Technicians who build and service the pumping lines of chip-making tools and laboratory systems often have to turn a line through a right angle in a tight space. They need a rigid 90 degree vacuum elbow with a standard KF25 clamp flange at each port. It joins the line by hand with the centering rings, FKM O-rings and hinged clamps already in use, and can be turned to any angle about either port before clamping.

The elbow carries air, nitrogen, argon and diluted, sometimes damp exhaust, but no wet chlorine or fluorine chemistry. It is opened for cleaning many times, so its sealing faces must stand repeated wiping and handling. Deposits must wash out through the ports, and no trapped gas may bleed into the line. It often hangs from its neighbour with a gauge on its free port.

The maker is a metalworking shop for vacuum fittings, working in batches of some hundreds. Its saw takes straight stock only.

| Item | Target or limit |
| --- | --- |
| Volume | 5,000 a year |
| Joints | ISO 2861 KF25: 40 mm rim, 3.0 mm thick; 15 degree back cone; 26.2 mm recess, 2.5 mm deep; neck 28 mm at most; clamp room to 8 mm behind the face |
| Each port's face to the other port's axis | 50 ±0.5 mm, to match existing lines |
| Angle between ports | 90 ±0.5 degrees |
| Mass | 150 g at most |
| Conductance, air, molecular flow | 9 l/s at least |
| Hollows or steps between the recesses | 0.5 mm deep at most |
| Pressure | 1e-8 mbar to 1 bar absolute |
| Helium leak rate | 1e-8 mbar l/s at most |
| Bake | 150 °C for days |
| Pull in the plane of the ports | 20 N, 200 mm beyond one face |
| Factory cost | 30 euros at most |

The designer's answer:

**What the line asks of the elbow**

The joints are fixed by the standard, so the freedom lies between them. The two port axes cross at a point 50 mm from each face, and everything has to fit into those two legs.

The pressure load is small. With the bore evacuated, 1 bar presses from outside, which on a 25.4 mm tube with a 1.3 mm wall is 0.1 × 12.7 / 1.3 = about 1 MPa. The hanging gauge asks more. A 20 N pull 200 mm beyond one face acts up to 255 mm from the middle of the other face, so that port carries 20 × 0.255 = about 5 N m.

Vacuum sets the harder rules: bare metal, no trapped volume, and sealing faces that keep their finish. A plastic body or an adhesive joint would give off gas in a bake at 150 °C, so both are out.

**Bent tube or bored block**

A block with two crossing bores needs no welds. Even an L of 26 mm square bar, with only 2 mm left beside a 22 mm bore and its ends 42 mm from the axes, holds about 57 cm³, less 32 cm³ of bore. In steel that is nearly 200 g before its flanges, against a limit of 150 g. Aluminium would come under the limit, but its softer sealing faces scratch more easily, and one radial scratch leaks. A casting could follow the curve, but a pore through its thin wall would leak and no straight tool could finish its curved bore.

A bent tube with a flange welded to each end gives a smooth path from stock material and weighs 122 g. It costs two welds per elbow, and each must be leak tight.

**Tube size against conductance and clamp room**

For molecular flow of air, conductance in l/s is about 12 d³ / L, with sizes in centimetres. A 19 mm tube with a 1.7 mm wall has a bore of 15.6 mm and gives little more than 5 l/s, so it fails.

A 28 mm tube is the largest the neck limit allows. Bent at 1.5 diameters it takes 42 mm of the 50 mm leg and puts the tangent 8 mm behind the face, at the edge of the clamp's room, with nothing left for the straight end that the weld needs.

One-inch tube, 25.4 mm outside with a 1.7 mm stock wall, leaves a 22.0 mm bore. The path is 59.8 mm of bend plus 11.9 mm of straight bore at each end, or 83.6 mm. That gives 12 × 2.2³ / 8.36 = 15.3 l/s, and about 11 l/s once the entrance loss is included.

**Sharing 50 mm between bend and flange**

The centre-line radius, the tube's straight end and the flange length must add up to 50 mm. A radius of two diameters is 50.8 mm and leaves no flange at all. At one diameter the outside of the bend stretches by half, and the wall there falls to about 1.7 / 1.5 = 1.1 mm.

At 1.5 diameters, 38.1 mm, the stretch is a third and the wall falls to about 1.3 mm. This leaves 11.9 mm from face to tangent, shared between a 3.0 mm straight end on the tube and an 8.9 mm flange. The weld then sits 0.9 mm behind the clamp's room. Its heat comes 3 mm nearer the sealing face than from a weld at the tangent, so the face has to be checked after welding.

**A butt without a step**

Bending leaves the tube slightly oval, thinner outside and thicker inside. Butted as bent against a round neck, it would show ledges in the bore. A socket joint would hide them, but it leaves a crevice that holds gas and dirt.

Instead, tube and neck are both bored to 22.6 mm at the weld. This leaves a 1.4 mm land on each. Stock tube 10% under its nominal wall still has 1.53 mm, so the cutter should clean up the bore all round. Each bore runs back to 22.0 mm on a 3.0 mm radius. Together the two sides form an open ring 2.6 mm wide and 0.3 mm deep, where the root bead lies clear of the flow. Whether deposits wash out of it through the ports has to be tested.

At the inside of the bend that depth would not hold. The tube shortens there by a third, so its wall grows towards 1.7 / (1 − 1/3) = 2.55 mm, and a ring cut there towards 2.55 − 1.4 = 1.15 mm deep. The tube therefore runs on straight for 3.0 mm beyond each tangent, and its half of the ring, 1.3 mm long, lies in that straight end. Stock tube 10% over its nominal wall makes the ring 1.87 − 1.4 = 0.47 mm deep, where a 1.3 mm land would give 0.57 mm.

Some of the bend's thickening, thinning and ovality still reaches past the tangent, and how much is not known. A wall above 1.9 mm at the ring misses the 0.5 mm limit, and one below 1.4 mm leaves the bore not cleaned up. That holds for a round tube; in an oval one, the ring is too deep wherever the inside lies less than 11.3 − 0.5 = 10.8 mm from the axis. Before release, trial bends must show a ring within 0.5 mm all round. If they don't, the straight end, the land or the wall tolerance of the stock must change. The model draws the wall even, so it doesn't have this change of wall.

The load allows the thinner land. Its section modulus is 600 mm³, so 5 N m gives 8.3 MPa, against a yield of about 205 MPa.

**The flange**

The face, recess, rim and cone follow the standard. After a 0.1 mm break at the recess mouth and 0.2 mm at the rim, the flat for the O-ring runs from 26.4 to 39.6 mm. The recess corner has a 0.3 mm radius. The centering ring's lip enters 2 mm of the 2.5 mm depth, so it stays clear of that radius.

The cone runs on to the 25.4 mm neck and meets it in a 0.8 mm radius. That radius begins at about 26.6 mm diameter, inside the 28 mm that the clamp leaves free.

**Material and cost**

All three pieces are stainless steel 304. It welds without filler, needs no coating and keeps a hard sealing face. 316L would resist chlorides better, but the listed gases do not call for it and the cost aim does not favour it. A free-cutting grade such as 303 would turn faster but weld badly.

**Making 5,000 bends and 10,000 flanges**

The tube is draw bent over a ball mandrel. Its ratio of diameter to wall, about 15, suits that process. The bender needs straight grips of 1.5 to 2 diameters, 38 mm or more, and the legs have no room for them, so all but a short end of each is cut off. As the saw takes only straight stock, a slitting cutter on the mill does this. The mill then faces and bores each end 3.0 mm beyond the tangent.

The flanges are turned from bar. Neck, cone, bore and weld bore are cut in one chucking, which keeps the weld end true. Face and recess follow in a collet. About two thirds of the metal in the flange's length of bar becomes swarf. The trade-off is accepted because one turned part serves both ports and needs no forging die.

Nothing is bought in for the elbow itself beyond tube and bar. The line supplies the rings, seals and clamps.

**Setting the right angle**

1. The degreased bend goes into the form cradle of a right-angle fixture.
2. The first flange comes up along its axis, located by a plug in its recess, and then the second.
3. With argon in the bore, both joints are tacked and then TIG welded all round without filler, to full penetration.
4. The beads are blended flush outside with the sealing faces covered.
5. The elbow is pickled, passivated, cleaned, gauged, leak tested, capped and bagged.

The fixture sets legs and angle, because a plain butt has no lip to locate it.

**Check against the brief**

| Target | Verdict |
| --- | --- |
| 5,000 a year | Bending and turning in batches suit it; shop hours to be tested |
| KF25 joints | Met in nominal sizes; neck 25.4 mm, weld 8.9 mm behind the face; finish and tolerances to be tested |
| Legs 50 ±0.5 mm | Nominal 38.1 + 3.0 + 8.9 = 50.0 mm; weld shrinkage to be tested |
| 90 ±0.5 degrees | Nominal 90; to be tested after welding |
| 150 g | Met, 122 g |
| 9 l/s | Met by calculation, about 11 l/s; still above 10 if bending narrows the bore to 21.5 mm |
| Hollows 0.5 mm | Not met until trial bends show it: 0.3 mm on the nominal wall and 0.47 mm on stock 10% over it, but thickening from the inside of the bend and ovality add to this, and any wall beyond 1.9 mm at the ring misses it; to be tested there and over the root beads |
| 1e-8 mbar to 1 bar | Wall stress about 1 MPa; base pressure to be tested |
| Leak rate | To be tested on every elbow |
| 150 °C bake | Met by the elbow, which is all bare steel; the line's FKM seals set the limit, about 150 °C for days |
| 20 N pull | Met by calculation for the tube and its butts; the flange, estimated below without the clamp's squeeze, to be tested in a clamped joint |
| 30 euros | Not costed; material, shop hours and leak testing have to be added up before release; 304, stock tube and one flange design for both ports serve it |

For the pull, a bend flattens under load, but even four times the 8.3 MPa at the butt is only 33 MPa. The flange's disc is thinnest at the edge of the recess, at 2.35 mm. There 5 N m spreads to 5,000 / (π × 13.1²) = 9.3 N/mm. With a 6.7 mm lever to the rim's edge, that gives about 68 MPa, before the clamp's own squeeze.

Some weak spots remain. The outside of the bend is thinner than the tube it came from. Any ovality left outside has to be blended with the beads. Only clamp friction keeps the elbow from turning about a port, which is the price of free orientation. Whether that friction holds a gauge hanging out to one side isn't shown, so the moment at which a clamped joint slips has to be measured before release. A radial scratch on a sealing face means polishing it in circles or replacing the elbow. Wet chlorine or fluorine chemistry would pit 304 and needs another alloy.

design.py (build123d, millimetres) builds the pieces and their assembly, and ends with product, the parts list, where each made piece names the folder of its shop programs. Its other words: joins: how the copies of a body hold; order: each copy with the way it comes from, and how far; stands: false if it is held, hung or bolted down; mounted: what a wall, door or bench holds; part_of: the larger machine; yearly: how many are made in a year; spec: the ratings, loads, sizes and flows of such a product.

FILE: design.py
"""KF25 radius elbow, 90 degrees: a tube bend with a flange butt welded to each end."""

from math import radians, tan

from build123d import *


# Elbow
MATERIAL = "stainless steel 304"
LEG = 50  # axis of one port to the face of the other
BEND_ANGLE = 90

# Tube bend, of 1 inch stock tube
# Bending thins the outer wall to about 1.3 and leaves the tube slightly oval; drawn even and round
TUBE_D = 25.4
WALL = 1.7
BORE_D = TUBE_D - 2 * WALL
BEND_R = 38.1  # centre line, 1.5 diameters
STRAIGHT = 3  # beyond each tangent, keeps the weld bore off the bend's thickened inside

# Weld ends: bend and necks are bored to one round size, which leaves a shallow ring inside each port
WELD_LAND = 1.4  # below the thinnest stock wall, so that the butt has no step
WELD_BORE_D = TUBE_D - 2 * WELD_LAND
RUN_OUT_R = 3  # from the weld bore back to the bore

# Flange, ISO 2861 KF25
FLANGE_D = 40
FLANGE_LENGTH = LEG - BEND_R - STRAIGHT  # sealing face to weld
RIM = 3  # thickness at the outside diameter
CONE_ANGLE = 15  # takes the KF25 clamp
RECESS_D = 26.2  # takes the KF25 centering ring
RECESS_DEPTH = 2.5
CONE_TOP = RIM + (FLANGE_D - TUBE_D) / 2 * tan(radians(CONE_ANGLE))
NECK_FILLET = 0.8
RECESS_FILLET = 0.3
RIM_BREAK = 0.2
BORE_BREAK = 0.1  # at the mouths of recess and bore


def make_tube_bend():
    """A quarter bend about Z, from the X axis to the Y axis, with short straight ends, faced and sized."""
    with BuildPart() as bend:
        with BuildSketch(Plane.XZ), Locations((BEND_R, 0)):
            Circle(TUBE_D / 2)
            Circle(BORE_D / 2, mode=Mode.SUBTRACT)
        revolve(axis=Axis.Z, revolution_arc=BEND_ANGLE)
        for end in bend.faces().filter_by(GeomType.PLANE):
            extrude(end, amount=STRAIGHT)
        with Locations(*bend.faces().filter_by(GeomType.PLANE)):
            Torus(WELD_BORE_D / 2 - RUN_OUT_R, RUN_OUT_R, mode=Mode.SUBTRACT)
    return bend.part


def ring_edges(builder, diameter):
    """The circular edges of that diameter, lowest first."""
    circles = builder.edges().filter_by(GeomType.CIRCLE)
    return circles.filter_by(lambda edge: abs(2 * edge.radius - diameter) < 0.01).sort_by(Axis.Z)


def make_flange():
    """A KF25 weld-neck flange: sealing face on z = 0, neck toward +Z."""
    with BuildPart() as flange:
        with BuildSketch(Plane.XZ):
            Polygon((0, 0), (FLANGE_D / 2, 0), (FLANGE_D / 2, RIM), (TUBE_D / 2, CONE_TOP),
                    (TUBE_D / 2, FLANGE_LENGTH), (0, FLANGE_LENGTH), align=None)
        revolve(axis=Axis.Z)
        with Locations(Plane.YX):
            CounterBoreHole(BORE_D / 2, RECESS_D / 2, RECESS_DEPTH)
        fillet(ring_edges(flange, TUBE_D).first, NECK_FILLET)
        fillet(ring_edges(flange, RECESS_D).last, RECESS_FILLET)
        chamfer([ring_edges(flange, d).first for d in (RECESS_D, BORE_D)], BORE_BREAK)
        chamfer(ring_edges(flange, FLANGE_D), RIM_BREAK)
        with Locations((0, 0, FLANGE_LENGTH)):
            Torus(WELD_BORE_D / 2 - RUN_OUT_R, RUN_OUT_R, mode=Mode.SUBTRACT)
    return flange.part


POSE = Location((0, 0, FLANGE_D / 2), (0, 0, BEND_ANGLE / 2))
RIGHT_PORT = POSE * Location((BEND_R, BEND_R - LEG, 0), (-90, 0, 0))
LEFT_PORT = POSE * Location((BEND_R - LEG, BEND_R, 0), (0, 90, 0))

if __name__ == "__main__":
    tube_bend, flange = make_tube_bend(), make_flange()
    assembly = Compound(children=[
        POSE * tube_bend,  # Tube bend-1
        RIGHT_PORT * flange,  # Flange-1
        LEFT_PORT * flange,  # Flange-2
    ])

PORTS = {"Flange-1": Plane(RIGHT_PORT), "Flange-2": Plane(LEFT_PORT)}
INLET, OUTLET = (port.offset(FLANGE_LENGTH / 2).origin for port in PORTS.values())
COPIES = ["Tube bend-1", *PORTS]

product = {
    "name": "KF25 radius elbow, 90 degrees",
    "yearly": 5000,
    "pieces": {
        "Tube bend": {"folder": "tube_bend", "material": MATERIAL, "finish": "satin stainless steel"},
        "Flange": {"folder": "flange", "material": MATERIAL, "finish": "stainless steel"},
    },
    # Square butt welds: TIG without filler, bore purged, full penetration, blended flush outside.
    # A right-angle fixture sets the legs and centres the butts: a plug in each recess, a form cradle round the bend.
    # Each root bead lies in the ring of the sized ends, clear of the bore; the beads are not drawn
    "joins": [[name, "Tube bend-1", "weld"] for name in PORTS],
    "order": [
        {"put": ["Tube bend-1"]},
        *[{"put": [name], "from": -port.z_dir, "travel": 20} for name, port in PORTS.items()],
    ],
    # In use the line's KF clamps hold it by both flanges.
    "part_of": "vacuum line",
    "stands": False,
    "mounted": list(PORTS),
    "spec": {
        "mates": [[name, "KF25 flange", port.origin, -port.z_dir] for name, port in PORTS.items()],
        "vacuum": COPIES,
        "wetted": COPIES,
        "meets": ["air", "N2", "Ar"],
        # Pressures and temperatures hold with the line's FKM O-rings: 150 C for days, as in a bake, 180 C for hours.
        "mbar": 1e-8,
        "bar": 1,  # absolute
        "bake_c": 150,
        "range_c": [-20, 180],
        "grams": 122,
        "flows": [{"of": "air", "bar": 1, "in": INLET, "out": OUTLET, "bore": BORE_D}],
        "loads": [{"in": "Tube bend-1", "bar": 1}],
    },
}
